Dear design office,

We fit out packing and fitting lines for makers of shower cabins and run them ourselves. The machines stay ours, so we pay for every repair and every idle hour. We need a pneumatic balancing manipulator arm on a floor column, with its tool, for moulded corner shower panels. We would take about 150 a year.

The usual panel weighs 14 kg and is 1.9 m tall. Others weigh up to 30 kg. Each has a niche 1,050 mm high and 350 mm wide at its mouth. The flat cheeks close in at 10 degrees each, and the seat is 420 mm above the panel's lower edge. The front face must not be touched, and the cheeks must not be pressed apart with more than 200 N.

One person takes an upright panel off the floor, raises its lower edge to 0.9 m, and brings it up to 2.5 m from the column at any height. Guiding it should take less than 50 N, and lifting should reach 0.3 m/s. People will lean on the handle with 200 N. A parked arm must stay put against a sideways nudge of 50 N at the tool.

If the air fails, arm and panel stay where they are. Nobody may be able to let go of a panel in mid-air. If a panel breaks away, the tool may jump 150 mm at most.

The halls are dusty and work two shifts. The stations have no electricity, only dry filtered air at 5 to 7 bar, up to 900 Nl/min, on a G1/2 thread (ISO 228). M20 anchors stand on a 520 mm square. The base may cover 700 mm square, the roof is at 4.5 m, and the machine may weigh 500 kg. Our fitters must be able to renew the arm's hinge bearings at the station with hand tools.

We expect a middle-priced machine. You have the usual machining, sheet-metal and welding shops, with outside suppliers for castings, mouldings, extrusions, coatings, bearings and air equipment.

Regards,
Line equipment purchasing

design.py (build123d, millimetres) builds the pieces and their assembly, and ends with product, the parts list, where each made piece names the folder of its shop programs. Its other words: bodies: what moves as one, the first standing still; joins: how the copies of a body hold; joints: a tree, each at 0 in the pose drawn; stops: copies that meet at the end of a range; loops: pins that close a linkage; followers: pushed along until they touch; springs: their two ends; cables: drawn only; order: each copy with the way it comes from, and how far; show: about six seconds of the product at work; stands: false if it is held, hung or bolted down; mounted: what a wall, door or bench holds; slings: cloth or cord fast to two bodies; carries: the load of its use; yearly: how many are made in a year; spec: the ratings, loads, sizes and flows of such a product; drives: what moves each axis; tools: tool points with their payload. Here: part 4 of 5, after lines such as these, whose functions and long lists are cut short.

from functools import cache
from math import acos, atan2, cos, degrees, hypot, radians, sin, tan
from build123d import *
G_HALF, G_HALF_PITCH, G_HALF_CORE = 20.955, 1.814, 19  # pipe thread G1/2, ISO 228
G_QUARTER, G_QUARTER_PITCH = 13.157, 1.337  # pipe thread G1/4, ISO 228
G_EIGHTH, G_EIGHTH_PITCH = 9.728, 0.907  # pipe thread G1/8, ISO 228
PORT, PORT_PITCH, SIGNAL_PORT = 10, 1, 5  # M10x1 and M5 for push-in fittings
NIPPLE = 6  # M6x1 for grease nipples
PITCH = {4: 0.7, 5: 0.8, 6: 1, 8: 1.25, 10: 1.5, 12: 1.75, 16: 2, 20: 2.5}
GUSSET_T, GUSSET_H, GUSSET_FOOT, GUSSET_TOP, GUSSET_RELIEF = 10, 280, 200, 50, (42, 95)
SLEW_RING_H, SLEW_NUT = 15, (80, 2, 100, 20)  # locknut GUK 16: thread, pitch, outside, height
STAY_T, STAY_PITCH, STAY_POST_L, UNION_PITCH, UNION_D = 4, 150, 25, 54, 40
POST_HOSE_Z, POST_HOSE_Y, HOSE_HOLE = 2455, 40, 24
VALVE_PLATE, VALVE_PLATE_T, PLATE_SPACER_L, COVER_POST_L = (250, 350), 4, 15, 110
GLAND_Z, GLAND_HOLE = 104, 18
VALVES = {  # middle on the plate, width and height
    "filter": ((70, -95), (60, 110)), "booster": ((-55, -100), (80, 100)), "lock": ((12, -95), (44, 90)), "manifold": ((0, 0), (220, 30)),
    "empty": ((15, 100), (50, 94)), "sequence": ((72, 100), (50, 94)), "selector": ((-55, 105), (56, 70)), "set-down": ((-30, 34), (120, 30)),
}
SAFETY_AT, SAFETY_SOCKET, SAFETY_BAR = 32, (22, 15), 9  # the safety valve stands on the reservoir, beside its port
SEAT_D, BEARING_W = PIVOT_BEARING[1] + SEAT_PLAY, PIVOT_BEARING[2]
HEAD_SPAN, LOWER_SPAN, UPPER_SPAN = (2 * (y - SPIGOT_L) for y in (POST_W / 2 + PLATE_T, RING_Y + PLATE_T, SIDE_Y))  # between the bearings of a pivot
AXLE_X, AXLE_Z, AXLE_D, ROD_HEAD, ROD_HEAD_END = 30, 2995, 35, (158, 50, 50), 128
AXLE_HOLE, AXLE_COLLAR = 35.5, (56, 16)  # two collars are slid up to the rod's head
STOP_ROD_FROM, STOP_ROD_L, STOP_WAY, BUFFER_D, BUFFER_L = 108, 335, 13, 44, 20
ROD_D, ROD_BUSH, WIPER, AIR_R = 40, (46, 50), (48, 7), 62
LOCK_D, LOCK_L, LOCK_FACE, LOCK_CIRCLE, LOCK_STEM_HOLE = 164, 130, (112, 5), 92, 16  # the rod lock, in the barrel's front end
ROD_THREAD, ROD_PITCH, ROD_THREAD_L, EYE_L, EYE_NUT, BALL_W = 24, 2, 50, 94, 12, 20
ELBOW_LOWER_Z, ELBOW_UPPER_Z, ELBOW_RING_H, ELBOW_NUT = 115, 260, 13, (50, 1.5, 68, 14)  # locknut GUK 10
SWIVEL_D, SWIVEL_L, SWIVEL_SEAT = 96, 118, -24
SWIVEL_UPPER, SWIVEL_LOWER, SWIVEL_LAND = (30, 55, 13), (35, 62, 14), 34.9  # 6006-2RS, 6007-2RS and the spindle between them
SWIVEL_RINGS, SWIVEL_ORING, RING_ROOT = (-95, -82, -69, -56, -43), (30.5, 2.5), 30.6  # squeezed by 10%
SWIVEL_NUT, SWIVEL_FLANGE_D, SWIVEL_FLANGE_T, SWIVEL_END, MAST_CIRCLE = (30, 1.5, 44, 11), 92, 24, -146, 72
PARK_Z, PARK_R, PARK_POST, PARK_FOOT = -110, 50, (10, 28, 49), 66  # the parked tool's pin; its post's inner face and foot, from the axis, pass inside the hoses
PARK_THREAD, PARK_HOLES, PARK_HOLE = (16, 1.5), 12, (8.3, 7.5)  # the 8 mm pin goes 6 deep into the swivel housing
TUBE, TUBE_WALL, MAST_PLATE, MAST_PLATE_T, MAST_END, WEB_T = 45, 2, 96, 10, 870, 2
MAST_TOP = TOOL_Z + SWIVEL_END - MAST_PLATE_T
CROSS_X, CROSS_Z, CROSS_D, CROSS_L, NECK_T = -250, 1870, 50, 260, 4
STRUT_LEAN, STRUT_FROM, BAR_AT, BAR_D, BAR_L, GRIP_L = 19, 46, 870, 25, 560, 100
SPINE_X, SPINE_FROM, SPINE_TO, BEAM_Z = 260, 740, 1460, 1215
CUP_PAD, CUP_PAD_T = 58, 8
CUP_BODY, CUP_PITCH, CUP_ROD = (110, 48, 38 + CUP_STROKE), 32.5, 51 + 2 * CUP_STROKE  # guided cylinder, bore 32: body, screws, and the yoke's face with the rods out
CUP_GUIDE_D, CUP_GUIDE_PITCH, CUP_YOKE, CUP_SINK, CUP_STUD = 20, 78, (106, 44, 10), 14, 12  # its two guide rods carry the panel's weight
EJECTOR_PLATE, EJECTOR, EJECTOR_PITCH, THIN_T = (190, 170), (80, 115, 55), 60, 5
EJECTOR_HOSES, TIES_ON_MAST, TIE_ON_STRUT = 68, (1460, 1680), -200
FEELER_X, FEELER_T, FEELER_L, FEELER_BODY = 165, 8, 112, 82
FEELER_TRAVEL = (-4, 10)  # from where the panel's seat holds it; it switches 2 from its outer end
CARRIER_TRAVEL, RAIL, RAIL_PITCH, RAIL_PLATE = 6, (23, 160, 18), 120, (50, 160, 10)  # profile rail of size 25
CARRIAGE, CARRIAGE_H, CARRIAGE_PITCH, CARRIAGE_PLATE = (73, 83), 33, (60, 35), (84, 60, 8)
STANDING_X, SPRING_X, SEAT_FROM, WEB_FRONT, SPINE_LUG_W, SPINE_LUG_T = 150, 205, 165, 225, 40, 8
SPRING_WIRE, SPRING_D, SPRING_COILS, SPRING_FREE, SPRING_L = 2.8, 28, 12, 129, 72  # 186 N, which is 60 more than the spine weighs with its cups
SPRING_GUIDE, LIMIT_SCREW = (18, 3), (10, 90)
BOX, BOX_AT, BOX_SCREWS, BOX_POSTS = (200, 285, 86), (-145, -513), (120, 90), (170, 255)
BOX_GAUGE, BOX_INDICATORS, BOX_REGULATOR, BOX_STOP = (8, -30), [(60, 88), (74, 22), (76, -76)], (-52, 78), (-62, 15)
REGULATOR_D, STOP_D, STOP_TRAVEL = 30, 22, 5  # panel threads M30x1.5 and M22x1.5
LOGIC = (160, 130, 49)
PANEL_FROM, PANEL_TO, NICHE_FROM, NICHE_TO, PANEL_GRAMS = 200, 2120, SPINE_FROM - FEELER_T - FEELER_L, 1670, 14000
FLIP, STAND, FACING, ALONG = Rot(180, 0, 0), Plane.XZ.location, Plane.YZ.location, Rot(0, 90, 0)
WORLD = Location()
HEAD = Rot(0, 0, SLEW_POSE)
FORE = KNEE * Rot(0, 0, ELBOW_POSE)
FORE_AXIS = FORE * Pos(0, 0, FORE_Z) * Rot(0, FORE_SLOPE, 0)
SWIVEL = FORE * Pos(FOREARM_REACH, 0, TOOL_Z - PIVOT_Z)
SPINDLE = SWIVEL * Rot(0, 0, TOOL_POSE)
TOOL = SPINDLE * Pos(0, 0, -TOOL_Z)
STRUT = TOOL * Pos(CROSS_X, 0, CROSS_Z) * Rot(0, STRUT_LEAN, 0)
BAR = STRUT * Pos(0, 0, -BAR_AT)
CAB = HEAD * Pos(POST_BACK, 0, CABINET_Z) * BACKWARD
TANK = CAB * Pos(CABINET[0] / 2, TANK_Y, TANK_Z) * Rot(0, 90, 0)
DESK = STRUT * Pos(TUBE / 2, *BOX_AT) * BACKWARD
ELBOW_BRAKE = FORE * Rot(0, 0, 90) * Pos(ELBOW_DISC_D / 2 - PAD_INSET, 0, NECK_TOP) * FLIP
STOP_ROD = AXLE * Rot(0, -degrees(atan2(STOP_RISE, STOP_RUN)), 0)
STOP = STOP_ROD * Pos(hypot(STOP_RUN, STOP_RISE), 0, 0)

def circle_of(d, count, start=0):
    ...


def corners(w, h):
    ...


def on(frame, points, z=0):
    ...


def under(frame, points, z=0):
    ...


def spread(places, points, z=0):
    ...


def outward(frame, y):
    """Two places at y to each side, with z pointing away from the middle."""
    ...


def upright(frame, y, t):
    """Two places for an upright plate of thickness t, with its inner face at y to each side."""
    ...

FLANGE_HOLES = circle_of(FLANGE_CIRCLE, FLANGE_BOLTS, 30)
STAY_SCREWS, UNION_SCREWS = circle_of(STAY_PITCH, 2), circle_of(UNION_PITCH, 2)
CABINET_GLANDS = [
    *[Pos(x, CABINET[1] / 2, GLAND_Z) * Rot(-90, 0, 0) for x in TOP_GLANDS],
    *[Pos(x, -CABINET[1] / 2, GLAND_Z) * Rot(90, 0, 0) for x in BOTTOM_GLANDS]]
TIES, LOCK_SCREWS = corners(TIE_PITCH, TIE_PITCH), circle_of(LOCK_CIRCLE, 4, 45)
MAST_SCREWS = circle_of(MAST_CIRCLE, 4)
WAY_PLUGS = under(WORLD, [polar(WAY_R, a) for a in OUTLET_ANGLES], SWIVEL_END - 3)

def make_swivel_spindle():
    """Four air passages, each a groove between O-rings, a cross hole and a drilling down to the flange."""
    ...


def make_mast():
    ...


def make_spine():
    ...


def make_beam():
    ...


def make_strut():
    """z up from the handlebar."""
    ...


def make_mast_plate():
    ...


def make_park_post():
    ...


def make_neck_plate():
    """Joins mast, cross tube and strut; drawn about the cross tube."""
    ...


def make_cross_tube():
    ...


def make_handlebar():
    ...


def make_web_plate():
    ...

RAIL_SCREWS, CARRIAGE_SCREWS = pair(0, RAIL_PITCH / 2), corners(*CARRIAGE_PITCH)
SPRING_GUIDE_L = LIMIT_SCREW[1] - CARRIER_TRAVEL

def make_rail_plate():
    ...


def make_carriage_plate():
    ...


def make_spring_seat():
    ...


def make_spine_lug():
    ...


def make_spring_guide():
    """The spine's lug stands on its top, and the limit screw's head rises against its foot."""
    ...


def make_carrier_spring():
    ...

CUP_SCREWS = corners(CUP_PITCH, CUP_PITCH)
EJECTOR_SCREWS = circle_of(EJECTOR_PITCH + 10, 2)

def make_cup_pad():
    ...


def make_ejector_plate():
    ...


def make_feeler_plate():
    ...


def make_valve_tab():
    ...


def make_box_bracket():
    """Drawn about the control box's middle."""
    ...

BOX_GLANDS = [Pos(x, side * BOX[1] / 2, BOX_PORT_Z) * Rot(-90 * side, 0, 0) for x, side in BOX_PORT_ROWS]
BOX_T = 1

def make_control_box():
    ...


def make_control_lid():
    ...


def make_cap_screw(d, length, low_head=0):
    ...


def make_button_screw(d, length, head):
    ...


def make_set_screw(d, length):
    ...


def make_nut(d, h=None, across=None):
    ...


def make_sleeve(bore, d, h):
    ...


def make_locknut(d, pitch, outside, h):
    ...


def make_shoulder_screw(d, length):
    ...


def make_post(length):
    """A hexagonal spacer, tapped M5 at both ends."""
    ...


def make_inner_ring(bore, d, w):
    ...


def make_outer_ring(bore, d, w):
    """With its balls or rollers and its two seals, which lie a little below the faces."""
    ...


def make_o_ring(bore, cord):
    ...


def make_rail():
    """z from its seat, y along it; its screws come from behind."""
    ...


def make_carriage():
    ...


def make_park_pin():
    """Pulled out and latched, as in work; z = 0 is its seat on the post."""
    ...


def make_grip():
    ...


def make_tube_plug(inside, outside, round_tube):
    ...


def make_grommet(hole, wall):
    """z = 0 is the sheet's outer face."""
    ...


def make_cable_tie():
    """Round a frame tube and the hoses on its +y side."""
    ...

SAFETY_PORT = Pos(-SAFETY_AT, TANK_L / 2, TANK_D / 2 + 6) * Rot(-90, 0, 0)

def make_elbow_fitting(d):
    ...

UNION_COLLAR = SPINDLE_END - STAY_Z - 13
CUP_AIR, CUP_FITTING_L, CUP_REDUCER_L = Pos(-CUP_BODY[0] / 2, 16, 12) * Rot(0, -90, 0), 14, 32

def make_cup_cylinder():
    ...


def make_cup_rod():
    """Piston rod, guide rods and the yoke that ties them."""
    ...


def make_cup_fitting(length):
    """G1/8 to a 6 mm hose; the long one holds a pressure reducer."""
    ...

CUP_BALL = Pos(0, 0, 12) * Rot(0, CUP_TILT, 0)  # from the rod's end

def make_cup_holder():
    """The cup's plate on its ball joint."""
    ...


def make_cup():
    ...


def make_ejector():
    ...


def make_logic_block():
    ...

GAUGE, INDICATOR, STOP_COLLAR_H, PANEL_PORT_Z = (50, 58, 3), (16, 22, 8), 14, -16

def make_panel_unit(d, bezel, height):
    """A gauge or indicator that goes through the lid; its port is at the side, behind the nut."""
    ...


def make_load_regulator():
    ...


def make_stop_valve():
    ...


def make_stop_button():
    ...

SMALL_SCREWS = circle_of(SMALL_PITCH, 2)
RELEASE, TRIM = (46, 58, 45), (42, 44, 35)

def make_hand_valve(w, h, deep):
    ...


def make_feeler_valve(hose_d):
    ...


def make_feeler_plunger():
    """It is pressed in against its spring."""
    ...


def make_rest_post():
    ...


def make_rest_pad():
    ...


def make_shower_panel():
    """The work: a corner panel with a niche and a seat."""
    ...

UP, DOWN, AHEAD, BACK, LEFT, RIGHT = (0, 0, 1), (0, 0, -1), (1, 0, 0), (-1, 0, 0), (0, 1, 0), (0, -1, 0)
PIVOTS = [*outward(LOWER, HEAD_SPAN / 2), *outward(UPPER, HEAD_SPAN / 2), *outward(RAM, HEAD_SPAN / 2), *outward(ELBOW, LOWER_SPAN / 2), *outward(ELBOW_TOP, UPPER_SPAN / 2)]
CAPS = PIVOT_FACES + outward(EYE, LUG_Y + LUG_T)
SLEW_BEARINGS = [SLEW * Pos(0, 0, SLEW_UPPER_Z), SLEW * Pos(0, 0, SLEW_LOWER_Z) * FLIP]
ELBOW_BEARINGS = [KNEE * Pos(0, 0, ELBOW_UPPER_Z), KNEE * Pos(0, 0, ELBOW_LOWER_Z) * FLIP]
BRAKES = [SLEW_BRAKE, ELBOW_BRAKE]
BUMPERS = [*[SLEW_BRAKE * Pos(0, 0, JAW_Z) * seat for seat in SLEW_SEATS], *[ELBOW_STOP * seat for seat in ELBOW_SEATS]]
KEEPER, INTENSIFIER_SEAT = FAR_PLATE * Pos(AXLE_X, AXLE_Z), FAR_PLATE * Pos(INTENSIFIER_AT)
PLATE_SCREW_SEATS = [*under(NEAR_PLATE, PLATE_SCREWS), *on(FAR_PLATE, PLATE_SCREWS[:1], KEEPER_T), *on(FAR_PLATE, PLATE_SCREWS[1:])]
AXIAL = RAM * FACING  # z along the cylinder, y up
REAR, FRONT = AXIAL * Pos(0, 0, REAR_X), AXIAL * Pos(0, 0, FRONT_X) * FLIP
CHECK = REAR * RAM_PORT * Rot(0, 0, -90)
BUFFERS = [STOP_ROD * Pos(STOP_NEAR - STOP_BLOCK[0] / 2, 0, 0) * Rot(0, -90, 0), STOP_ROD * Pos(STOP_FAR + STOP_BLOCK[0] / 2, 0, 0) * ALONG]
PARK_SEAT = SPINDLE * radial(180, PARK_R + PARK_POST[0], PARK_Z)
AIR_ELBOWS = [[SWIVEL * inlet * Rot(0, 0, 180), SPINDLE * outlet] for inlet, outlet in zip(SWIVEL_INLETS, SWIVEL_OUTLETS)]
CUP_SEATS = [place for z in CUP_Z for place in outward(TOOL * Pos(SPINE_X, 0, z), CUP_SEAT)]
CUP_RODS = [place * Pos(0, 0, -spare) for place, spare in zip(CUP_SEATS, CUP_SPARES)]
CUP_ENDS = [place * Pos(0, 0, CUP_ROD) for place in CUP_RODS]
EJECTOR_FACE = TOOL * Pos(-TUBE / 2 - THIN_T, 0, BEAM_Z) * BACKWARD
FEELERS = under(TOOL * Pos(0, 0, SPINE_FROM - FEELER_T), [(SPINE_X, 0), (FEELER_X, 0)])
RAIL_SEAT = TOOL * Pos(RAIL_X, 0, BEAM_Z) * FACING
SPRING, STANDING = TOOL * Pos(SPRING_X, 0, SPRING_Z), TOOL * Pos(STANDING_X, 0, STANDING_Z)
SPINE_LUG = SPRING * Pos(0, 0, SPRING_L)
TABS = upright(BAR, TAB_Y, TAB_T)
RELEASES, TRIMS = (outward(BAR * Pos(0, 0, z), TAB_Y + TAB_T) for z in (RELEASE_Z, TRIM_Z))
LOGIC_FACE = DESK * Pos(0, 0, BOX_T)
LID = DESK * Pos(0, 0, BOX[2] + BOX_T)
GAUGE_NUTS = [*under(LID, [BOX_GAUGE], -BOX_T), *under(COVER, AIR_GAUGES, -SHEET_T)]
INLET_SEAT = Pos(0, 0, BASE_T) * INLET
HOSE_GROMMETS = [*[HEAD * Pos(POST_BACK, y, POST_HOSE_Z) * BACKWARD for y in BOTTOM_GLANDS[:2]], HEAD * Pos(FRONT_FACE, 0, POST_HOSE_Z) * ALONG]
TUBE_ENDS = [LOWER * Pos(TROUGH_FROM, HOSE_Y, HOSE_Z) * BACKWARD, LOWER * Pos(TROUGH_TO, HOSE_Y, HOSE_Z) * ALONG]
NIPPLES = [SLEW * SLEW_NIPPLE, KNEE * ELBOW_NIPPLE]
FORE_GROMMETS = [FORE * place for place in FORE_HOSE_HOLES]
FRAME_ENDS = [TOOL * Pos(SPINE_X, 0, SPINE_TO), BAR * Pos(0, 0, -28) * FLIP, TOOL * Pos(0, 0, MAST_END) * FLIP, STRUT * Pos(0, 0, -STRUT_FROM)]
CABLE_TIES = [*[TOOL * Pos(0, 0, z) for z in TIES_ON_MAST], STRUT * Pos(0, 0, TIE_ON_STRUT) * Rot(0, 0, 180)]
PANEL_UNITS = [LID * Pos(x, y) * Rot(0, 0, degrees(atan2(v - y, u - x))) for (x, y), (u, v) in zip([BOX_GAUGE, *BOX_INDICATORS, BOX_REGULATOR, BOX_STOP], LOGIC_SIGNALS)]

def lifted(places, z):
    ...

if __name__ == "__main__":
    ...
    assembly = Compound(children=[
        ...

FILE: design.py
        SWIVEL * Pos(0, 0, -SWIVEL_L) * make_inner_ring(*SWIVEL_LOWER),  # Lower swivel inner ring-1
        SWIVEL * Pos(0, 0, -SWIVEL_L) * make_outer_ring(*SWIVEL_LOWER),  # Lower swivel outer ring-1
        SPINDLE * make_swivel_spindle(),  # Swivel spindle-1
        *[SPINDLE * Pos(0, 0, z) * make_o_ring(*SWIVEL_ORING) for z in SWIVEL_RINGS],  # Swivel O-ring
        SPINDLE * Pos(0, 0, SWIVEL_SEAT + SWIVEL_UPPER[2]) * make_locknut(*SWIVEL_NUT),  # Swivel locknut-1
        *[SPINDLE * place * make_set_screw(10, 8) for place in WAY_PLUGS],  # Passage plug
        *[place * make_elbow_fitting(8) for place in AIR_ELBOWS[0]],  # Swivel fitting
        *[place * make_elbow_fitting(4) for ends in AIR_ELBOWS[1:] for place in ends],  # Signal fitting
        TOOL * Pos(0, 0, MAST_TOP) * make_mast_plate(),  # Mast plate-1
        SPINDLE * Pos(-PARK_R - PARK_POST[0] / 2, 0, SWIVEL_END) * make_park_post(),  # Park post-1
        PARK_SEAT * make_park_pin(),  # Park pin-1
        *[place * make_cap_screw(8, 20) for place in under(TOOL, MAST_SCREWS, MAST_TOP)],  # Mast screw
        TOOL * Pos(0, 0, MAST_END) * make_mast(),  # Mast-1
        *[place * make_neck_plate() for place in upright(TOOL * Pos(CROSS_X, 0, CROSS_Z), TUBE / 2, NECK_T)],  # Neck plate
        STRUT * STAND * make_cross_tube(),  # Cross tube-1
        *[place * make_tube_plug(CROSS_D - 4, CROSS_D, True) for place in outward(STRUT, CROSS_L / 2)],  # Cross tube plug
        BAR * make_strut(),  # Strut-1
        BAR * STAND * make_handlebar(),  # Handlebar-1
        *[place * make_grip() for place in outward(BAR, BAR_L / 2 - GRIP_L)],  # Grip
        *[place * make_valve_tab() for place in TABS],  # Valve tab
        *[place * make_hand_valve(*RELEASE) for place in RELEASES],  # Release valve
        *[place * make_cap_screw(5, 50) for place in spread(RELEASES, SMALL_SCREWS, RELEASE[2])],  # Release screw
        *[place * make_hand_valve(*TRIM) for place in TRIMS],  # Grip valve
        *[place * make_cap_screw(5, 40) for place in spread(TRIMS, SMALL_SCREWS, TRIM[2])],  # Grip valve screw
        TOOL * Pos(TUBE / 2, 0, BEAM_Z) * FACING * make_beam(),  # Beam-1
        TOOL * Pos(SPINE_X, 0, SPINE_FROM) * make_spine(),  # Spine-1
        *[place * make_tube_plug(TUBE - 2 * TUBE_WALL, TUBE, False) for place in FRAME_ENDS],  # Frame plug
        *[place * make_cable_tie() for place in CABLE_TIES],  # Cable tie
        *[place * make_web_plate() for place in upright(TOOL * Pos(0, 0, MAST_END), TUBE / 2, WEB_T)],  # Web plate
        RAIL_SEAT * Pos(0, 0, -RAIL_PLATE[2]) * make_rail_plate(),  # Rail plate-1
        RAIL_SEAT * make_rail(),  # Rail-1
        *[place * make_cap_screw(6, 20) for place in under(RAIL_SEAT, RAIL_SCREWS, -RAIL_PLATE[2])],  # Rail screw
        RAIL_SEAT * make_carriage(),  # Carriage-1
        RAIL_SEAT * Pos(0, 0, CARRIAGE_H) * make_carriage_plate(),  # Carriage plate-1
        *[place * make_cap_screw(8, 16) for place in on(RAIL_SEAT, CARRIAGE_SCREWS, CARRIAGE_H + CARRIAGE_PLATE[2])],  # Carriage screw
        SPRING * Pos(0, 0, -SPINE_LUG_T) * make_spring_seat(),  # Spring seat-1
        SPINE_LUG * Pos(0, 0, -SPRING_GUIDE_L) * make_spring_guide(),  # Spring guide-1
        SPRING * make_carrier_spring(),  # Carrier spring-1
        SPINE_LUG * make_spine_lug(),  # Spine lug-1
        SPINE_LUG * FLIP * make_shoulder_screw(*LIMIT_SCREW),  # Limit screw-1
        STANDING * make_feeler_valve(4),  # Standing valve-1
        STANDING * Pos(0, 0, FEELER_TRAVEL[1]) * make_feeler_plunger(),  # Standing plunger-1
        *[place * make_cup_pad() for place in lifted(CUP_SEATS, -CUP_PAD_T)],  # Cup pad
        *[place * make_cup_cylinder() for place in CUP_SEATS],  # Cup cylinder
        *[place * make_cup_rod() for place in CUP_RODS],  # Cup rod
        *[place * CUP_AIR * make_cup_fitting(CUP_FITTING_L) for place in CUP_SEATS[::2]],  # Cup fitting
        *[place * CUP_AIR * make_cup_fitting(CUP_REDUCER_L) for place in CUP_SEATS[1::2]],  # Cup reducer
        *[place * make_cap_screw(5, 50) for place in spread(CUP_SEATS, CUP_SCREWS, CUP_BODY[2] - CUP_SINK)],  # Cup cylinder screw
        *[place * make_cup_holder() for place in CUP_ENDS],  # Cup holder
        *[place * CUP_BALL * make_cup() for place in CUP_ENDS],  # Suction cup
        EJECTOR_FACE * Pos(0, 0, -THIN_T) * make_ejector_plate(),  # Ejector plate-1
        *[place * make_grommet(HOSE_HOLE, THIN_T) for place in on(EJECTOR_FACE, circle_of(2 * EJECTOR_HOSES, 2))],  # Ejector grommet
        EJECTOR_FACE * make_ejector(),  # Vacuum ejector-1
        *[place * make_cap_screw(5, 60) for place in on(EJECTOR_FACE, EJECTOR_SCREWS, EJECTOR[2])],  # Ejector screw
        TOOL * Pos(SPINE_X, 0, SPINE_FROM - FEELER_T) * make_feeler_plate(),  # Feeler plate-1
        FEELERS[0] * make_rest_post(),  # Rest post-1
        FEELERS[0] * Pos(0, 0, FEELER_L - 18) * make_rest_pad(),  # Rest pad-1
        FEELERS[1] * make_feeler_valve(6),  # Feeler valve-1
        FEELERS[1] * make_feeler_plunger(),  # Feeler plunger-1
        DESK * Pos(0, 0, -THIN_T) * make_box_bracket(),  # Box bracket-1
        DESK * make_control_box(),  # Control box-1
        *[DESK * place * make_grommet(GLAND_HOLE, BOX_T) for place in BOX_GLANDS],  # Box grommet
        LOGIC_FACE * make_logic_block(),  # Logic block-1

        *[place * make_cap_screw(5, 55) for place in on(LOGIC_FACE, corners(*BOX_SCREWS), LOGIC[2])],  # Logic screw
        *[place * make_post(BOX[2] - BOX_T) for place in on(LOGIC_FACE, corners(*BOX_POSTS))],  # Lid post
        *[place * make_button_screw(5, 8, 9.5) for place in under(DESK, corners(*BOX_POSTS)) + on(LID, corners(*BOX_POSTS))],  # Lid screw
        LID * FLIP * make_control_lid(),  # Control lid-1
        PANEL_UNITS[0] * make_panel_unit(*GAUGE),  # Pressure gauge-1
        *[place * make_sleeve(50, 58, 6) for place in GAUGE_NUTS],  # Gauge nut
        *[place * make_panel_unit(*INDICATOR) for place in PANEL_UNITS[1:4]],  # Indicator
        *[place * make_nut(16, 4, 19) for place in under(LID, BOX_INDICATORS, -BOX_T)],  # Indicator nut
        PANEL_UNITS[4] * make_load_regulator(),  # Load regulator-1
        LID * Pos(*BOX_REGULATOR, -BOX_T) * FLIP * make_sleeve(REGULATOR_D, REGULATOR_D + 8, 6),  # Regulator nut-1
        PANEL_UNITS[5] * make_stop_valve(),  # Stop valve-1
        PANEL_UNITS[5] * make_stop_button(),  # Stop button-1
        LID * Pos(*BOX_STOP, -BOX_T) * FLIP * make_sleeve(STOP_D, STOP_D + 7, 6),  # Stop valve nut-1
        TOOL * make_shower_panel(),  # Shower panel-1
    ])

# ================================================================ product
YELLOW, BLUE, ZINC, ALUMINIUM = "#d2b60a paint", "#1478c8 paint", "zinc steel", "aluminium"
S235, S355, C45, CRMO, DC01, AL = "mild steel S235", "structural steel S355", "steel C45", "alloy steel 42CrMo4", "steel DC01", "aluminium 6061-T6"
SHAFT, STAINLESS_BAR, STAINLESS_SHEET, POM, SPRING_STEEL = "hardened shaft steel", "stainless steel 303", "stainless steel 304", "acetal (POM)", "spring steel"
MADE = {
    (S235, BLUE): ["Base plate", "Column", "Column hatch", "Gusset", "Column flange", "Mast plate", "Mast", "Neck plate", "Cross tube", "Strut", "Handlebar", "Valve tab", "Beam", "Spine",
                   "Web plate", "Cup pad", "Ejector plate", "Feeler plate", "Box bracket", "Rail plate", "Carriage plate", "Spring seat", "Spring guide", "Spine lug", "Park post"],
    (S235, YELLOW): ["Housing flange", "Head floor", "Head post", "Head front", "Head plate", "Link rib", "Hose tube", "Bearing ring",
                     "Elbow side", "Elbow deck", "Elbow sole", "Elbow nose", "Hub foot", "Hub", "Hub top", "Forearm root", "Forearm", "Forearm flange", "Elbow stop", "Striker"],
    (S355, YELLOW): ["Slew housing", "Lower link", "Link cover", "Inner cheek", "Outer cheek", "Cylinder lug",
                     "Upper link", "Stop lug", "Head boss", "Elbow boss", "Upper boss", "Pivot housing", "Elbow housing"],
    (S235, "grey paint"): ["Foot plate", "Foot lug"],
    (S235, ZINC): ["Union stay", "Elbow disc", "Slew calliper arm", "Calliper anvil", "Calliper jaw", "Elbow calliper arm", "Calliper spacer", "Crank",
                   "Valve plate", "Axle keeper"],
    (S355, ZINC): ["Slew disc", "Buffer washer"],
    (DC01, YELLOW): ["Cabinet", "Cabinet cover"],
    (DC01, "#dcdcd6 paint"): ["Control box", "Control lid"],
    (C45, ZINC): ["Pin cap", "Stop axle", "Stop block", "Tie rod", "Eye spacer", "Peg block"],
    (CRMO, ZINC): ["Brake screw", "Brake shoe"],
    (CRMO, "steel"): ["Slew spindle", "Elbow spindle", "Slew seal ring", "Elbow seal ring"],
    (SHAFT, "steel"): ["Head pin", "Lower pin", "Upper pin", "Eye pin"],
    (SHAFT, "chrome"): ["Piston rod"],
    (STAINLESS_BAR, "stainless steel"): ["Swivel spindle"],
    (STAINLESS_SHEET, "stainless steel"): ["Hub cover", "Calliper shim"],
    (AL, ALUMINIUM): ["Bearing cartridge", "Stop rod head", "Rear cap", "Front cap", "Barrel", "Piston", "Swivel housing"],
    (POM, "black plastic"): ["Brake handle"],
    (SPRING_STEEL, ZINC): ["Carrier spring"],
}
# Socket screws are of class 10.9, bolts and the stop rod 8.8; all without a locking nut get medium thread locker, and air fittings and plugs thread sealant
STANDARD = {
    "ISO4762 M5x10": ["Post screw"], "ISO4762 M5x12": ["Union screw", "Bumper screw"], "ISO4762 M5x40": ["Grip valve screw"], "ISO4762 M5x45": ["Valve screw"],
    "ISO4762 M5x50": ["Release screw", "Cup cylinder screw"], "ISO4762 M5x55": ["Logic screw"], "ISO4762 M5x60": ["Ejector screw"], "ISO4762 M6x12": ["Stay screw", "Cabinet screw"],
    "ISO4762 M6x20": ["Rail screw"], "ISO4762 M8x16": ["Reservoir screw", "Intensifier screw", "Carriage screw"], "ISO4762 M8x20": ["Slew disc screw", "Elbow arm screw", "Hub screw", "Mast screw"],
    "ISO4762 M8x35": ["Slew arm screw"], "ISO4762 M8x45": ["Calliper screw"], "ISO4762 M10x25": ["Swivel screw"], "ISO4762 M10x30": ["Foot screw"],
    "ISO4762 M10x60": ["Lock screw"], "ISO4762 M12x40": ["Spindle screw"], "ISO7380 M8x16": ["Plate screw"],
    "ISO7380 M5x8": ["Hatch screw", "Cover screw", "Hub cover screw", "Lid screw"], "ISO7380 M5x10": ["Conduit screw"], "ISO7380 M6x10": ["Crank screw"], "ISO7380 M6x16": ["Retaining screw"],
    "ISO10642 M6x16": ["Elbow disc screw"], "ISO10642 M8x20": ["Pin screw"], "ISO4017 M6x25": ["Plumb screw"], "ISO4017 M16x60": ["Flange bolt"],
    "ISO4026 M8x12": ["Collar screw"], "ISO4026 M10x8": ["Passage plug"], "ISO4026 M16x20": ["Levelling jack"],
    "ISO4032 M6": ["Plumb nut"], "ISO4032 M12": ["Stop nut", "Tie nut"], "ISO4032 M16": ["Flange nut"],
    "ISO4035 M24x2": ["Rod locknut"], "ISO7040 M8": ["Reservoir nut"], "ISO7040 M20": ["Piston nut"],
    "ISO7089 M12": ["Tie washer"], "ISO7089 M16": ["Flange washer"], f"ROD M12x{STOP_ROD_L}": ["Stop rod"],
    "ORING 175x3": ["Cap O-ring"], "ORING 20x2": ["Piston O-ring"], "ORING 30.5x2.5": ["Swivel O-ring"], "ORING 6x1.5": ["Shoe O-ring"],
}


def thread(male, d, pitch, start, end, at=(0, 0)):
    return {"male": male, "d": d, "pitch": pitch, "from": [*at, start], "to": [*at, end]}


def bought(name, finish, material, grams, *threads, **more):
    return {"bought": name, "finish": finish, "material": material, "grams": grams, **({"threads": list(threads)} if threads else {}), **more}


def flanged_screw(d, length):
    return bought(f"flanged button head screw ISO 7380-2 M{d}x{length}", ZINC, "steel", round(d * d * (length + d) / 160), thread(True, d, PITCH[d], 0, -length))


def locknut(name, grams, d, pitch, outside, h):
    return bought(f"self-locking bearing locknut {name} M{d}x{pitch}", "steel", "steel", grams, thread(False, d, pitch, 0, h))


def rings(name, bearing, grams):
    return {f"{name} {ring} ring": bought(bearing, finish, "steel", round(share * grams)) for ring, finish, share in (("inner", "steel", 0.35), ("outer", "blackened steel", 0.65))}


def post(length, finish, material, grams):
    return bought(f"hexagon spacer M5x{length}, tapped at both ends", finish, material, grams, thread(False, 5, PITCH[5], 0, 12), thread(False, 5, PITCH[5], length, length - 12))


def standoff(length, grams):
    return bought(f"hexagon spacer M6x{length}, male and female", ZINC, "steel", grams, thread(True, 6, PITCH[6], 0, -8), thread(False, 6, PITCH[6], length, length - 11))


def valve(name, grams):
    return bought(name, "grey plastic", "aluminium", grams)


RUBBER, UNION, ROD_END = "black rubber", "rotary air union G1/2, 10 bar", "rod end SI 25 M24x2, maintenance-free"
CUP_CYLINDER, CUP = "guided air cylinder, bore 32, stroke 20, two 20 mm guide rods, 200 N across them, spring return", "flat suction cup 190 mm with ball joint"
BUMPER_UNIT, LINEAR_GUIDE = "polyurethane block buffer 40x20x30 on a steel plate, 90 Shore A", "linear ball guide, size 25, flange carriage on a 160 mm rail tapped from behind"
FEELER, STOP_VALVE = "3/2 plunger air valve with M8 stud, spring return, 12 mm overtravel", "3/2 emergency-stop air valve, 22 mm, latching mushroom button"
PIECES = {
    **{name: {"folder": name.lower().replace(" ", "_"), "material": material, "finish": finish} for (material, finish), names in MADE.items() for name in names},
    **{name: {"bought": size, "finish": RUBBER if size.startswith("ORING") else ZINC} for size, names in STANDARD.items() for name in names},
    "Cartridge screw": flanged_screw(8, 20), "Handle screw": flanged_screw(8, 35), "Axle screw": flanged_screw(12, 20),
    "Slew peg": bought("low head socket screw DIN 7984 M12x25", ZINC, "steel", 32, thread(True, 12, PITCH[12], 0, -25)),
    "Limit screw": bought("shoulder screw ISO 7379 10x90 M8", "blackened steel", "steel", 70, thread(True, 8, PITCH[8], 0, -13)),
    "Trunnion screw": bought("shoulder screw ISO 7379 16x12 M12", "blackened steel", "steel", 68, thread(True, 12, PITCH[12], 0, -18)),
    "Crank washer": bought("large washer ISO 7093 M6, 6.4x18x1.6", ZINC, "steel", 3),
    "Pivot shim": bought("shim ring DIN 988 42x52x0.5", "blackened steel", "steel", 3), "Plate spacer": standoff(PLATE_SPACER_L, 9), "Stay post": standoff(STAY_POST_L, 16),
    "Axle collar": bought("shaft collar DIN 705 A 35", ZINC, "steel", 180) | {"threads": [
        {"male": False, "d": 8, "pitch": PITCH[8], "from": [AXLE_COLLAR[0] / 2, 0, 0], "to": [AXLE_D / 2, 0, 0]}]},
    "Eye shim": bought("shim ring DIN 988 25x35x1", "blackened steel", "steel", 4),
    "Elbow arm pin": bought("spring pin ISO 8752 10x20", "blackened steel", "spring steel", 8), "Slew arm pin": bought("spring pin ISO 8752 10x35", "blackened steel", "spring steel", 13),
    "Grease nipple": bought("grease nipple DIN 71412 A M6x1", ZINC, "steel", 3, thread(True, NIPPLE, PITCH[NIPPLE], 0, -5.5)),
    "Bumper": bought(BUMPER_UNIT, "#c9a227 plastic", "TPU", 30), "Bumper plate": bought(BUMPER_UNIT, ZINC, "steel", 37),
    "Rail": bought(LINEAR_GUIDE, "steel", "steel", 480, *[thread(False, 6, PITCH[6], 0, 12, at) for at in RAIL_SCREWS]),
    "Carriage": bought(LINEAR_GUIDE, "steel", "steel", 580, *[thread(False, 8, PITCH[8], CARRIAGE_H, CARRIAGE_H - 10, at) for at in CARRIAGE_SCREWS]),
    "Tube bush": bought("end bush for 25 mm conduit", "black plastic", "TPE", 1),
    "Cover post": post(COVER_POST_L, ZINC, "steel", 44), "Lid post": post(BOX[2] - BOX_T, ALUMINIUM, "aluminium", 12),
    **rings("Pivot", "sealed spherical roller bearing BS2-2205-2RS, 25x52x23", 240),
    **rings("Upper swivel", "ball bearing 6006-2RS, 30x55x13", 120), **rings("Lower swivel", "ball bearing 6007-2RS, 35x62x14", 155),
    "Slew bearing cup": bought("taper roller bearing 32016 X, 80x125x29", "steel", "steel", 400), "Slew bearing cone": bought("taper roller bearing 32016 X, 80x125x29", "steel", "steel", 870),
    "Elbow bearing cup": bought("taper roller bearing 32010 X, 50x80x20", "steel", "steel", 120), "Elbow bearing cone": bought("taper roller bearing 32010 X, 50x80x20", "steel", "steel", 250),
    "Slew seal": bought("shaft seal 100x130x12 NBR", RUBBER, "rubber NBR", 95), "Elbow seal": bought("shaft seal 60x82x7 NBR", RUBBER, "rubber NBR", 28),
    "Slew locknut": locknut("GUK 16", 380, *SLEW_NUT), "Elbow locknut": locknut("GUK 10", 150, *ELBOW_NUT), "Swivel locknut": locknut("GUK 6", 55, *SWIVEL_NUT),
    "Brake pad": bought("brake lining 30x4.8", "dark grey plastic", "phenolic laminate", 7),
    "Buffer": bought("polyurethane buffer 44x11.5x20, 92 Shore A", RUBBER, "TPU", 34),
    "Rod bush": bought("sintered bronze bush 40x46x50", "bronze", "sintered bronze", 140),
    "Rod wiper": bought("rod wiper 40x48x7", RUBBER, "rubber NBR", 4),
    "Piston seal": bought("low-friction pneumatic U-seal 180x160x10", "blue rubber", "TPU", 40),
    "Guide band": bought("split piston guide band 180x177x15", "brown plastic", "PTFE", 27, flexible=True),
    "Rod bellows": bought("rod bellows 40/64, 160 to 310 long", RUBBER, "rubber CR", 170),
    "Bellows clip": bought("worm-drive hose clip 50-70, DIN 3017", ZINC, "steel", 25), "Rod clip": bought("worm-drive hose clip 32-50, DIN 3017", ZINC, "steel", 20),
    "Rod end": bought(ROD_END, ZINC, "steel", 590, thread(False, ROD_THREAD, ROD_PITCH, -EYE_L, 48 - EYE_L)), "Rod end ball": bought(ROD_END, "steel", "steel", 60),
    "Air inlet": bought("bulkhead push-in fitting G1/2, 12 mm", "nickel", "brass", 70, thread(True, G_HALF, G_HALF_PITCH, 0, -12)),
    "Riser fitting": bought("push-in fitting G1/2, 12 mm", "nickel", "brass", 50, thread(True, G_HALF, G_HALF_PITCH, 0, -12)),
    "Swivel fitting": bought("swivelling push-in elbow M10x1, 8 mm", "nickel", "brass", 22, thread(True, PORT, PORT_PITCH, 0, -7)),
    "Signal fitting": bought("swivelling push-in elbow M5, 4 mm", "nickel", "brass", 6, thread(True, SIGNAL_PORT, PITCH[SIGNAL_PORT], 0, -4)),
    "Cup fitting": bought("push-in fitting G1/8, 6 mm", "nickel", "brass", 10, thread(True, G_EIGHTH, G_EIGHTH_PITCH, 0, -6)),
    "Cup reducer": bought("pressure-reducing push-in fitting G1/8, 6 mm, 1.5 bar, with free return", "nickel", "brass", 30, thread(True, G_EIGHTH, G_EIGHTH_PITCH, 0, -6)),
    "Silencer": bought("sintered silencer M10x1", "bronze", "brass", 10, thread(True, PORT, PORT_PITCH, 0, -7)),
    "Check valve": bought("piloted 2/2 blocking valve G1/2 with hose-break fuse (600 Nl/min, 2.5 mm bypass) and bleed screw", ALUMINIUM, "aluminium", 260,
                          thread(True, G_HALF, G_HALF_PITCH, 0, -12)),
    "Rod lock": bought("spring-applied rod lock for a 40 mm rod, 20 kN both ways, released by air from 4 bar, 10 bar", "blackened steel", "steel", 8500,
                       *[thread(False, 10, PITCH[10], 0, 22, at) for at in LOCK_SCREWS], thread(False, G_EIGHTH, G_EIGHTH_PITCH, 0, 9, (-AIR_R, 0))),
    "Exhaust valve": bought("quick-exhaust air valve G1/8 on a long stem, with silencer, 4 mm", "nickel", "brass", 70, thread(True, G_EIGHTH, G_EIGHTH_PITCH, 0, -7)),
    "Intensifier": bought("air pressure intensifier 2:1, bore 63, with regulator set to 8 bar, 1000 Nl/min", ALUMINIUM, "aluminium", 3900),
    "Air gauge": bought("panel air gauge 50 mm, 0 to 10 bar", "dark grey plastic", "ABS", 80, thread(True, 50, 1.5, 0, -10)),
    "Union rotor": bought(UNION, "steel", "steel", 130, thread(True, G_HALF, G_HALF_PITCH, 0, 14)),
    "Union body": bought(UNION, ALUMINIUM, "aluminium", 230, *[thread(False, 5, PITCH[5], 0, UNION_COLLAR, at) for at in UNION_SCREWS]),
    "Filter regulator": valve("air filter-regulator 40 micron, 10 bar, with shut-off valve", 750),
    "Supply manifold": valve("air manifold, seven ports, 10 bar, with a priority valve that keeps the last 4.5 bar for the tool", 600),
    "Balance regulator": valve("precision air regulator 0.1 to 8 bar", 450),
    "Selector valve": valve("shuttle valve, passes the higher of two pressures", 300),
    "Sequence valve": valve("differential pressure sequence valve, on at 0.6 bar over its reference and off at 0.2, with whistle", 420),
    "Lock valve": valve("3/2 air-piloted valve, spring return, on after 2 s and off at once", 300),
    "Set-down valve": valve("3/2 differential pressure valve, set to 0.1 bar", 300),
    "Volume booster": valve("air volume booster 1:1 with exhaust throttle, 10 bar", 900),
    "Reservoir": bought("air reservoir 2.2 l, 11 bar, with drain and a G1/4 socket", YELLOW, "steel", 2300) | {"threads": [
        {"male": False, "d": G_QUARTER, "pitch": G_QUARTER_PITCH, "from": list(SAFETY_PORT.position), "to": list((SAFETY_PORT * Pos(0, 0, -12)).position)}]},
    "Safety valve": bought(f"air safety valve G1/4, DN6, ISO 4126-1, sealed at {SAFETY_BAR} bar, 2000 Nl/min", "brass", "brass", 60, thread(True, G_QUARTER, G_QUARTER_PITCH, 0, -10)),
    "Cabinet grommet": bought("grommet 13x18x1.5", RUBBER, "rubber EPDM", 1), "Box grommet": bought("grommet 13x18x1", RUBBER, "rubber EPDM", 1),
    "Hose grommet": bought("grommet 19x24x6", RUBBER, "rubber EPDM", 2), "Ejector grommet": bought("grommet 19x24x5", RUBBER, "rubber EPDM", 2),
    "Forearm grommet": bought("grommet 15x20x4", RUBBER, "rubber EPDM", 1), "Cable tie": bought("cable tie 4.8x250", "black plastic", "PA6", 2, flexible=True),
    "Conduit elbow": bought("flanged conduit elbow 28 mm", ALUMINIUM, "aluminium", 110),
    "Cross tube plug": bought("ribbed tube plug 50 mm", "#1478c8 plastic", "TPE", 9), "Frame plug": bought("ribbed tube plug 45x45", "black plastic", "TPE", 9),
    "Grip": bought("rubber handle grip 25x100", RUBBER, "rubber NBR", 50),
    "Park pin": bought("index plunger M16x1.5, 8 mm pin, 8 mm stroke, with rest position", "blackened steel", "steel", 120, thread(True, *PARK_THREAD, 0, -PARK_POST[0])),
    "Release valve": bought("3/2 push-button air valve, blue", "#5a9fd6 plastic", "PA6-GF30", 130),
    "Grip valve": bought("3/2 push-button air valve, small", "black plastic", "PA6-GF30", 80),
    "Cup cylinder": bought(CUP_CYLINDER, ALUMINIUM, "aluminium", 650) | {"threads": [
        {"male": False, "d": G_EIGHTH, "pitch": G_EIGHTH_PITCH, "from": list(CUP_AIR.position), "to": list((CUP_AIR * Pos(0, 0, -8)).position)}]},
    "Cup rod": bought(CUP_CYLINDER, "stainless steel", "steel", 680, thread(False, CUP_STUD, PITCH[CUP_STUD], CUP_ROD, CUP_ROD - 14)),
    "Cup holder": bought(CUP, ALUMINIUM, "aluminium", 300, thread(True, CUP_STUD, PITCH[CUP_STUD], 0, -12)), "Suction cup": bought(CUP, RUBBER, "rubber NBR", 170),
    "Vacuum ejector": bought("air-saving twin vacuum ejector with filters, check valves, vacuum switch, blow-off inlet and air distributor, -0.75 bar", "#d9a410 plastic", "PA6-GF30", 520),
    "Rest post": bought("rest buffer M8 with rubber pad", ALUMINIUM, "aluminium", 250, thread(True, 8, PITCH[8], 0, -FEELER_T)),
    "Rest pad": bought("rest buffer M8 with rubber pad", RUBBER, "rubber NR", 35),
    **dict.fromkeys(("Feeler valve", "Standing valve"), bought(FEELER, ALUMINIUM, "aluminium", 160, thread(True, 8, PITCH[8], 0, -FEELER_T))),
    **dict.fromkeys(("Feeler plunger", "Standing plunger"), bought(FEELER, ALUMINIUM, "aluminium", 40)),
    "Logic block": bought("pneumatic logic manifold with two memories, AND gates, delays, vacuum switches, whistle and main valves", "grey plastic", "PA6-GF30", 800),
    "Pressure gauge": bought("panel vacuum gauge 50 mm, 0 to -1 bar, red above -0.5", "dark grey plastic", "ABS", 80, thread(True, 50, 1.5, 0, -10)),
    "Gauge nut": bought("panel ring nut M50x1.5", "black plastic", "PA6", 5, thread(False, 50, 1.5, 0, 6)),
    "Indicator": bought("pneumatic panel indicator, 16 mm", "dark grey plastic", "PA6", 15, thread(True, 16, 1, 0, -10)),
    "Indicator nut": bought("panel nut M16x1", "nickel", "brass", 4, thread(False, 16, 1, 0, 4)),
    "Load regulator": bought("panel air regulator 0.5 to 8 bar, relieving, no bleed, locking knob", "black plastic", "PA6-GF30", 90, thread(True, REGULATOR_D, 1.5, 0, -10)),
    "Regulator nut": bought("panel ring nut M30x1.5", "black plastic", "PA6", 3, thread(False, REGULATOR_D, 1.5, 0, 6)),
    "Stop valve": bought(STOP_VALVE, "#d9a410 plastic", "PA6-GF30", 45, thread(True, STOP_D, 1.5, 0, -10)), "Stop button": bought(STOP_VALVE, "#c0281e plastic", "PA6", 15),
    "Stop valve nut": bought("panel ring nut M22x1.5", "black plastic", "PA6", 2, thread(False, STOP_D, 1.5, 0, 6)),
    "Shower panel": bought("moulded acrylic corner shower panel, the work", "#e6e6e2 plastic", "acrylic", PANEL_GRAMS, prop=True),
}


def n(name, first=1, last=None):
    return [f"{name}-{k}" for k in range(first, (last or first) + 1)]


def point(frame, *at):
    return [round(v, 3) for v in (frame * Pos(*at)).position]


def way(frame, direction):
    return [round(v, 6) for v in ((frame * Pos(direction)).position - frame.position).normalized()]


# ---------------------------------------------------------------- order of assembly; each step names the body that its copies belong to
# Each weldment is reamed, tapped and painted before anything is fitted to it, and the hoses are drawn in before the covers go on
BODIES = {"base": []}


def put(frame=None, direction=UP, travel=0, how=None, **copies):
    for body, names in copies.items():
        BODIES.setdefault(body, []).extend(names)
    step = {"put": [name for names in copies.values() for name in names]}
    return step | ({"in_place": how} if how else {"from": way(frame, direction), "travel": travel} if frame else {})


def each(places, travel, first=1, direction=UP, **copies):
    """One step for each place, along its own z."""
    return [put(place, direction, travel, **{body: n(name, first + k) for body, name in copies.items()}) for k, place in enumerate(places)]


def from_the_side(points, rise, **copies):
    """Round the column: in from outside, and then up or down into place."""
    return [put(**{body: n(name, k) for body, name in copies.items()}) | {"path": [[0, 0, rise], [round(2 * x), round(2 * y), 0]]} for k, (x, y) in enumerate(points, 1)]


def group(name, frame, direction, travel, *steps):
    return [{"group": name, "steps": list(steps)}, {"put": ["@" + name], "from": way(frame, direction), "travel": travel}]


def pivot(k, link, carrier, pin_name, length):
    """Bearings, pin and caps of the pivot whose bearings are k and k + 1; the inner rings are clamped to link."""
    def bearing(j, direction):
        return put(PIVOTS[j - 1], direction, 35, **{link: n("Pivot inner ring", j), carrier: n("Pivot outer ring", j)})

    def cap(j):
        return [put(PIVOTS[j - 1], UP, 20, **{link: n("Pin cap", j)}), put(PIVOTS[j - 1], UP, 35, **{link: n("Pin screw", j)})]

    def housing(j, name, screw, c, *more):
        place = PIVOTS[j - 1]
        return [*group(f"bearing {j}", place, UP, 40, put(**{carrier: n(name, c)}), put(place, DOWN, 35, **{carrier: n("Pivot shim", j)}), *more),
                put(place, UP, 30, **{carrier: n(screw, 4 * c - 3, 4 * c)})]

    pin_in = put(PIVOTS[k - 1], UP, length + 2 * BEARING_W + 20, **{link: [pin_name]})
    if k in CARTRIDGE_OF:
        return [pin_in, *[step for j in (k, k + 1) for step in (bearing(j, UP), *cap(j), *housing(j, "Bearing cartridge", "Cartridge screw", CARTRIDGE_OF[j]))]]
    near, far = (housing(j, "Pivot housing", "Retaining screw", HOUSING_OF[j], bearing(j, DOWN)) for j in (k, k + 1))
    return [*far, pin_in, *near, *cap(k), *cap(k + 1)]


def bumpers(body, first):
    return [step for k in (first, first + 1) for step in (
        put(BUMPERS[k - 1], UP, 15, **{body: n("Bumper plate", k) + n("Bumper", k)}), put(BUMPERS[k - 1], UP, 20, **{body: n("Bumper screw", 2 * k - 1, 2 * k)}))]


def brake_screw(k, body, shoe):
    place = BRAKES[k - 1]
    return [
        put(place, UP, 30, **{body: n("Brake screw", k)}),
        *group(f"brake shoe {k}", place, DOWN, 20,
               put(**{shoe: n("Brake shoe", k)}), put(place, DOWN, 15, **{shoe: n("Brake pad", k + 2)}), put(how="opened", **{shoe: n("Shoe O-ring", k)})),
        put(place, UP, 15, **{body: n("Crank", k)}),
        put(place, UP, 10, **{body: n("Crank washer", k)}), put(place, UP, 20, **{body: n("Crank screw", k)}),
        put(place, DOWN, 20, **{body: n("Brake handle", k)}), put(place, UP, 45, **{body: n("Handle screw", k)})]


CARTRIDGE_OF, HOUSING_OF = {3: 1, 4: 2, 9: 3, 10: 4}, {1: 1, 2: 2, 5: 3, 6: 4, 7: 5, 8: 6}
CUPS, CUP_JOINTS = [f"cup_{k}" for k in range(1, 5)], [f"cup {k}" for k in range(1, 5)]
ORDER = [
    put(base=n("Base plate")), put(WORLD, UP, 50, base=n("Column")), put(WORLD, UP, GUSSET_H, base=n("Gusset", 1, 4)), put(WORLD, UP, 40, base=n("Column flange")),
    put(WORLD, UP, 30, base=n("Levelling jack", 1, 4)), put(INLET_SEAT, UP, 45, base=n("Air inlet")),
    *group("slew unit", WORLD, UP, 130,
           put(base=n("Slew housing")), put(WORLD, DOWN, 80, base=n("Housing flange")),
           *each(SLEW_BEARINGS, 110, base="Slew bearing cup", head="Slew bearing cone"), *each(SLEW_BEARINGS, 80, base="Slew seal"),
           put(WORLD, UP, 20, base=n("Slew disc")), put(WORLD, UP, 30, base=n("Slew disc screw", 1, 8)),
           put(WORLD, DOWN, 15, base=n("Peg block", 1, 2)), put(WORLD, UP, 35, base=n("Slew peg", 1, 2)),
           put(WORLD, UP, 220, head=n("Slew spindle")), put(WORLD, DOWN, 80, head=n("Slew seal ring")), put(WORLD, DOWN, 60, head=n("Slew locknut")),
           put(WORLD, DOWN, 60, head=n("Union rotor"), base=n("Union body")), put(WORLD, DOWN, 30, base=n("Stay post", 1, 2)), put(WORLD, DOWN, 60, base=n("Union stay")),
           put(WORLD, DOWN, 30, base=n("Stay screw", 1, 2) + n("Union screw", 1, 2)), put(WORLD, UP, 25, head=n("Riser fitting")), put(NIPPLES[0], UP, 15, base=n("Grease nipple", 1))),
    *from_the_side(FLANGE_HOLES, 75, base="Flange bolt"), *from_the_side(FLANGE_HOLES, -35, base="Flange washer"), *from_the_side(FLANGE_HOLES, -35, base="Flange nut"),
    put(WORLD, LEFT, 40, base=n("Column hatch")), put(WORLD, LEFT, 20, base=n("Hatch screw", 1, 2)),
    *group("head", WORLD, UP, 50,
           put(head=n("Head floor")), put(WORLD, UP, 30, head=n("Head post")), put(HEAD, AHEAD, 40, head=n("Head front")),
           put(HEAD, LEFT, 30, head=n("Head plate", 1)), put(HEAD, RIGHT, 30, head=n("Head plate", 2))),
    put(WORLD, UP, 60, head=n("Spindle screw", 1, 8)), *each(HOSE_GROMMETS, 15, head="Hose grommet"),
    *group("slew calliper", HEAD, AHEAD, 180, put(head=n("Slew calliper arm")), *bumpers("head", 1), *brake_screw(1, "slew_crank", "slew_shoe")),
    put(WORLD, UP, 50, head=n("Slew arm pin", 1, 2)), put(WORLD, UP, 50, head=n("Slew arm screw", 1, 2)),
    put(HEAD, AHEAD, 40, head=n("Calliper spacer", 1)), put(WORLD, DOWN, 10, head=n("Calliper shim", 1)),
    *group("slew anvil", WORLD, DOWN, 30, put(head=n("Calliper anvil")), put(WORLD, UP, 15, head=n("Brake pad", 1))),
    put(WORLD, DOWN, 55, head=n("Calliper screw", 1, 2)),
    *group("lift cylinder", HEAD, AHEAD, 150,
           put(barrel=n("Front cap")), put(FRONT, UP, 65, barrel=n("Rod bush")), put(FRONT, DOWN, 15, barrel=n("Rod wiper")), put(FRONT, DOWN, 20, barrel=n("Silencer")),
           put(FRONT, UP, 20, barrel=n("Cap O-ring", 2)), put(FRONT, UP, 20, barrel=n("Rod lock")), put(FRONT, DOWN, 70, barrel=n("Lock screw", 1, 4)),
           put(FRONT, DOWN, 60, barrel=n("Exhaust valve")), put(FRONT, UP, LOCK_L + 30, barrel=n("Barrel")),
           *group("piston", AXIAL, DOWN, 720,  # the greased O-ring goes over a sleeve on the rod's thread, up to the shoulder; the piston's lead-in then rides over it
                  put(piston=n("Piston rod")), put(AXIAL, DOWN, 85, piston=n("Piston O-ring")), put(AXIAL, DOWN, 85, piston=n("Piston")),
                  put(AXIAL, DOWN, 40, piston=n("Piston nut")), put(how="opened", piston=n("Piston seal")), put(how="opened", piston=n("Guide band"))),
           *group("rear cap", AXIAL, DOWN, 30, put(barrel=n("Rear cap")), put(REAR, UP, 20, barrel=n("Cap O-ring", 1)), put(CHECK, UP, 25, barrel=n("Check valve"))),
           put(AXIAL, DOWN, 430, barrel=n("Tie rod", 1, 4)),
           put(AXIAL, DOWN, 30, barrel=n("Tie washer", 1, 4)), put(AXIAL, UP, 30, barrel=n("Tie washer", 5, 8)),
           put(AXIAL, DOWN, 30, barrel=n("Tie nut", 1, 4)), put(AXIAL, UP, 30, barrel=n("Tie nut", 5, 8)),
           *group("cylinder foot", AXIAL, DOWN, 40,
                  put(barrel=n("Foot plate")), put(AXIAL, DOWN, 30, barrel=n("Foot lug", 1, 2)), put(HEAD, LEFT, 220, barrel=n("Head boss", 3))),
           put(AXIAL, DOWN, 40, barrel=n("Foot screw", 1, 4)),
           put(AXIAL, UP, 330, barrel=n("Rod bellows")), put(AXIAL, UP, 330, barrel=n("Bellows clip")), put(AXIAL, UP, 80, piston=n("Rod clip")), put(AXIAL, UP, 60, piston=n("Rod locknut")),
           put(AXIAL, UP, 55, piston=n("Rod end"), lower_link=n("Rod end ball"))),
    *pivot(5, "barrel", "head", "Head pin-3", HEAD_SPAN),
    *group("lower link", WORLD, UP, 420,
           put(lower_link=n("Lower link")), put(WORLD, UP, 100, lower_link=n("Link rib", 1, 2)), put(HEAD, AHEAD, 1120, lower_link=n("Hose tube")),
           put(WORLD, UP, 220, lower_link=n("Cylinder lug", 1, 2)),
           put(WORLD, UP, 60, lower_link=n("Link cover")), *each(PIVOTS[:2], 20, lower_link="Inner cheek"), *each(PIVOTS[6:8], 20, lower_link="Outer cheek"),
           put(HEAD, LEFT, 270, lower_link=n("Head boss", 1)), *each(PIVOTS[6:8], 30, lower_link="Bearing ring"),
           *each(TUBE_ENDS, 20, lower_link="Tube bush")),
    *pivot(1, "lower_link", "head", "Head pin-1", HEAD_SPAN),
    put(WORLD, DOWN, 70, lower_link=n("Eye spacer", 1, 2)), put(WORLD, DOWN, 70, lower_link=n("Eye shim", 1, 2)), put(HEAD, RIGHT, 100, lower_link=n("Eye pin")),
    *each(CAPS[10:], 20, 11, lower_link="Pin cap"), *each(CAPS[10:], 35, 11, lower_link="Pin screw"),
    *group("upper link", WORLD, UP, 260,
           put(upper_link=n("Upper link")), put(HEAD, LEFT, 200, upper_link=n("Head boss", 2) + n("Upper boss")), put(WORLD, UP, 30, upper_link=n("Stop lug", 1, 2))),
    *pivot(3, "upper_link", "head", "Head pin-2", HEAD_SPAN),
    *group("stop rod", WORLD, UP, 90,
           put(stop_rod=n("Stop rod")), put(STOP_ROD, AHEAD, 170, stop_block=n("Stop block")),
           *each(BUFFERS, 170, stop_rod="Buffer"), *each(BUFFERS, 150, stop_rod="Buffer washer"), *each(BUFFERS, 140, stop_rod="Stop nut"), *each(BUFFERS, 130, 3, stop_rod="Stop nut"),
           put(STOP_ROD, BACK, 50, stop_rod=n("Stop nut", 5)), put(STOP_ROD, BACK, 40, stop_rod=n("Stop rod head"))),
    *each(outward(STOP, 0), 40, stop_block="Trunnion screw"), put(WORLD, UP, 70, head=n("Axle collar", 1, 2)),
    *group("stop axle", KEEPER, UP, 310, put(head=n("Stop axle")), put(KEEPER, UP, 15, head=n("Axle keeper")), put(KEEPER, UP, 30, head=n("Axle screw"))),
    put(WORLD, UP, 20, head=n("Collar screw", 1, 2)), *each(PLATE_SCREW_SEATS, 25, head="Plate screw"),
    *group("elbow", HEAD, AHEAD, 220,
           put(elbow=n("Elbow sole")), put(HEAD, LEFT, 30, elbow=n("Elbow side", 1)), put(HEAD, RIGHT, 30, elbow=n("Elbow side", 2)), put(WORLD, UP, 30, elbow=n("Elbow deck")),
           put(HEAD, LEFT, 230, elbow=n("Elbow boss")), put(WORLD, UP, 180, elbow=n("Elbow housing")), put(HEAD, AHEAD, 150, elbow=n("Elbow nose")),
           put(WORLD, UP, 20, elbow=n("Elbow stop")), *bumpers("elbow", 3),
           *each(ELBOW_BEARINGS, 130, elbow="Elbow bearing cup", forearm="Elbow bearing cone"), *each(ELBOW_BEARINGS, 100, elbow="Elbow seal"),
           put(WORLD, UP, 20, elbow=n("Elbow disc")), put(WORLD, UP, 30, elbow=n("Elbow disc screw", 1, 6)),
           put(NIPPLES[1], UP, 15, elbow=n("Grease nipple", 2)),
           put(WORLD, UP, 260, forearm=n("Elbow spindle")), put(WORLD, DOWN, 60, forearm=n("Elbow seal ring")), put(WORLD, DOWN, 50, forearm=n("Elbow locknut")),
           put(WORLD, DOWN, 30, elbow=n("Conduit elbow")), put(WORLD, DOWN, 25, elbow=n("Conduit screw", 1, 2))),
    *pivot(7, "elbow", "lower_link", "Lower pin-1", LOWER_SPAN), *pivot(9, "upper_link", "elbow", "Upper pin-1", UPPER_SPAN),
    *[step for k in (1, 2) for step in group(f"plumb screw {k}", HEAD, BACK, 35, put(elbow=n("Plumb screw", k)), put(HEAD, AHEAD, 30, elbow=n("Plumb nut", k)))],
    *group("forearm", WORLD, UP, 40,
           put(forearm=n("Hub foot")), put(WORLD, UP, 30, forearm=n("Hub")), put(WORLD, UP, 20, forearm=n("Hub top")), put(FORE, AHEAD, 30, forearm=n("Forearm root")),
           put(WORLD, DOWN, 20, forearm=n("Striker")),
           put(FORE_AXIS, AHEAD, 140, forearm=n("Forearm")), put(WORLD, DOWN, 30, forearm=n("Forearm flange")), *each(FORE_GROMMETS, 15, forearm="Forearm grommet")),
    put(WORLD, UP, 160, forearm=n("Hub screw", 1, 8)), put(WORLD, UP, 140, forearm=n("Hub cover")), put(FORE, BACK, 25, forearm=n("Hub cover screw", 1, 2)),
    *group("elbow calliper", ELBOW_BRAKE, AHEAD, 100,
           put(forearm=n("Calliper jaw")), *brake_screw(2, "elbow_crank", "elbow_shoe"),
           put(WORLD, UP, 30, forearm=n("Calliper spacer", 2)), put(WORLD, UP, 10, forearm=n("Calliper shim", 2)),
           *group("elbow anvil", WORLD, UP, 30, put(forearm=n("Elbow calliper arm")), put(WORLD, DOWN, 15, forearm=n("Brake pad", 2))),
           put(WORLD, UP, 55, forearm=n("Calliper screw", 3, 4))),
    put(ELBOW_BRAKE, AHEAD, 35, forearm=n("Calliper shim", 3)), put(WORLD, UP, 30, forearm=n("Elbow arm pin")), put(WORLD, UP, 35, forearm=n("Elbow arm screw", 1, 2)),
    *group("tool swivel", WORLD, DOWN, 30,
           put(forearm=n("Swivel housing")),
           *group("swivel spindle", WORLD, DOWN, 140,
                  put(tool=n("Swivel spindle")), put(WORLD, UP, 130, tool=n("Lower swivel inner ring"), forearm=n("Lower swivel outer ring")),
                  *[put(how="opened", tool=n("Swivel O-ring", k)) for k in range(1, 6)], put(WORLD, DOWN, 20, tool=n("Passage plug", 1, 4))),
           put(WORLD, UP, 40, tool=n("Upper swivel inner ring"), forearm=n("Upper swivel outer ring")), put(WORLD, UP, 30, tool=n("Swivel locknut"))),
    put(WORLD, DOWN, 160, forearm=n("Swivel screw", 1, 6)),
    *[put(place, UP, 20, **{body: n("Signal fitting", 2 * k + end - 2) if k else n("Swivel fitting", end)})
      for k, ends in enumerate(AIR_ELBOWS) for end, body, place in zip((1, 2), ("forearm", "tool"), ends)],
    *group("gripper frame", WORLD, DOWN, 30,
           put(tool=n("Mast")), put(WORLD, UP, 30, tool=n("Mast plate")), put(WORLD, UP, 30, tool=n("Park post")), put(TOOL, AHEAD, 30, tool=n("Beam")), put(TOOL, AHEAD, 30, tool=n("Rail plate")),
           *each(outward(TOOL, 0), 30, tool="Web plate"), put(WORLD, UP, 30, tool=n("Spring seat")), put(WORLD, DOWN, 100, tool=n("Spring guide")),
           put(TOOL, BACK, 30, tool=n("Ejector plate")), *each(outward(TOOL, 0), 30, tool="Neck plate"), put(TOOL, LEFT, 180, tool=n("Cross tube")),
           put(STRUT, DOWN, 110, tool=n("Strut")), put(TOOL, LEFT, 340, tool=n("Handlebar")), *each(outward(TOOL, 0), 170, tool="Valve tab"), put(STRUT, AHEAD, 30, tool=n("Box bracket"))),
    put(WORLD, DOWN, 30, tool=n("Mast screw", 1, 4)), put(PARK_SEAT, UP, 25, tool=n("Park pin")),
    put(TOOL, AHEAD, 30, tool=n("Rail"), carrier=n("Carriage")), put(TOOL, BACK, 30, tool=n("Rail screw", 1, 2)),
    put(tool=n("Carrier spring")) | {"path": [[0, 0, SPRING_L + 0.5], [40 * v for v in way(TOOL, LEFT)]]},  # tied short until the carrier is on

    *group("carrier", TOOL, LEFT, 90,
           put(carrier=n("Spine")), put(TOOL, BACK, 30, carrier=n("Carriage plate")), put(TOOL, BACK, 30, carrier=n("Spine lug")), *each(CUP_SEATS, 30, carrier="Cup pad"),
           put(WORLD, DOWN, 30, carrier=n("Feeler plate")), put(WORLD, UP, 25, carrier=n("Frame plug")),
           put(WORLD, UP, 25, carrier=n("Standing valve"), standing=n("Standing plunger"))),
    put(TOOL, AHEAD, 30, carrier=n("Carriage screw", 1, 4)), put(WORLD, DOWN, 110, carrier=n("Limit screw")),
    *each(outward(TOOL, 0), 25, tool="Cross tube plug"), put(FRAME_ENDS[1], UP, 25, tool=n("Frame plug", 2)), put(WORLD, DOWN, 100, tool=n("Frame plug", 3)),
    put(tool=n("Frame plug", 4)) | {"path": [[15 * v for v in way(STRUT, UP)], [70 * v for v in way(STRUT, BACK)]]},
    put(TOOL, BACK, 15, tool=n("Ejector grommet", 1, 2)), *[put(how="tied", tool=n("Cable tie", k)) for k in (1, 2, 3)],
    *each(RELEASES, 20, tool="Release valve"), *each(TRIMS, 20, tool="Grip valve"),
    *[put(place, UP, 60, tool=n("Release screw", 2 * k + 1, 2 * k + 2) + n("Grip valve screw", 2 * k + 1, 2 * k + 2)) for k, place in enumerate(RELEASES)],
    *each(outward(TOOL, 0), GRIP_L + 15, tool="Grip"),
    put(TOOL, BACK, 30, tool=n("Vacuum ejector")), put(TOOL, BACK, 70, tool=n("Ejector screw", 1, 2)),
    put(WORLD, DOWN, 25, carrier=n("Rest post") + n("Rest pad")), put(WORLD, DOWN, 25, carrier=n("Feeler valve"), feeler=n("Feeler plunger")),
    *[step for k, (cup, place) in enumerate(zip(CUPS, CUP_SEATS), 1) for step in (
        put(place, UP, 30, carrier=n("Cup cylinder", k), **{cup: n("Cup rod", k)}), put(place, UP, 110, carrier=n("Cup cylinder screw", 4 * k - 3, 4 * k)),
        put(place * CUP_AIR, UP, 15, carrier=n("Cup fitting" if k % 2 else "Cup reducer", (k + 1) // 2)),
        put(place, UP, 25, **{cup: n("Cup holder", k) + n("Suction cup", k)}))],
    *group("control box", DESK, UP, 40,
           put(tool=n("Control box")), *each([DESK * place for place in BOX_GLANDS], 15, tool="Box grommet"),
           put(DESK, UP, 100, tool=n("Lid post", 1, 4)), put(DESK, DOWN, 20, tool=n("Lid screw", 1, 4))),
    put(DESK, UP, 100, tool=n("Logic block")), put(DESK, UP, 100, tool=n("Logic screw", 1, 4)),
    *group("control lid", DESK, UP, 40,
           put(tool=n("Control lid")), put(DESK, UP, 45, tool=n("Pressure gauge") + n("Indicator", 1, 3) + n("Load regulator")),
           put(DESK, UP, 45, tool=n("Stop valve"), stop_button=n("Stop button")),
           put(DESK, DOWN, 45, tool=n("Gauge nut") + n("Indicator nut", 1, 3) + n("Regulator nut") + n("Stop valve nut"))),
    put(DESK, UP, 20, tool=n("Lid screw", 5, 8)),
    *group("cabinet", CAB, UP, 40,
           put(head=n("Cabinet")), *each([CAB * place for place in CABINET_GLANDS], 15, head="Cabinet grommet"),
           put(TANK, UP, 30, head=n("Reservoir")), put(TANK, UP, 30, head=n("Reservoir screw", 1, 2)), put(TANK, DOWN, 25, head=n("Reservoir nut", 1, 2)),
           put(TANK * SAFETY_PORT, UP, 20, head=n("Safety valve"))),
    put(CAB, UP, 140, head=n("Plate spacer", 1, 4)),
    *group("valve plate", CAB, UP, 140,
           put(head=n("Valve plate")),
           put(CAB, UP, 30, head=n("Filter regulator") + n("Supply manifold") + n("Balance regulator") + n("Selector valve") + n("Volume booster")),
           put(CAB, UP, 30, head=n("Sequence valve") + n("Set-down valve") + n("Lock valve")),
           put(CAB, UP, 55, head=n("Valve screw", 1, 2 * len(VALVES))), put(CAB, UP, 30, head=n("Cover post", 1, 4)), put(CAB, DOWN, 25, head=n("Post screw", 1, 4))),
    put(CAB, UP, 150, head=n("Cabinet screw", 1, 4)),
    *group("cabinet cover", CAB, UP, 40, put(head=n("Cabinet cover")), put(CAB, UP, 35, head=n("Air gauge", 1, 2)), put(CAB, DOWN, 35, head=n("Gauge nut", 2, 3))),
    put(CAB, UP, 20, head=n("Cover screw", 1, 4)),
    put(INTENSIFIER_SEAT, UP, 30, head=n("Intensifier")), put(INTENSIFIER_SEAT, UP, 110, head=n("Intensifier screw", 1, 4)),
    put(TOOL, AHEAD, 300, carrier=n("Shower panel")),
]


def joined(kind, one, *others):
    return [[one, other, kind] for names in others for other in names]


def paired(kind, ones, others):
    return [[one, other, kind] for one, other in zip(ones, others)]
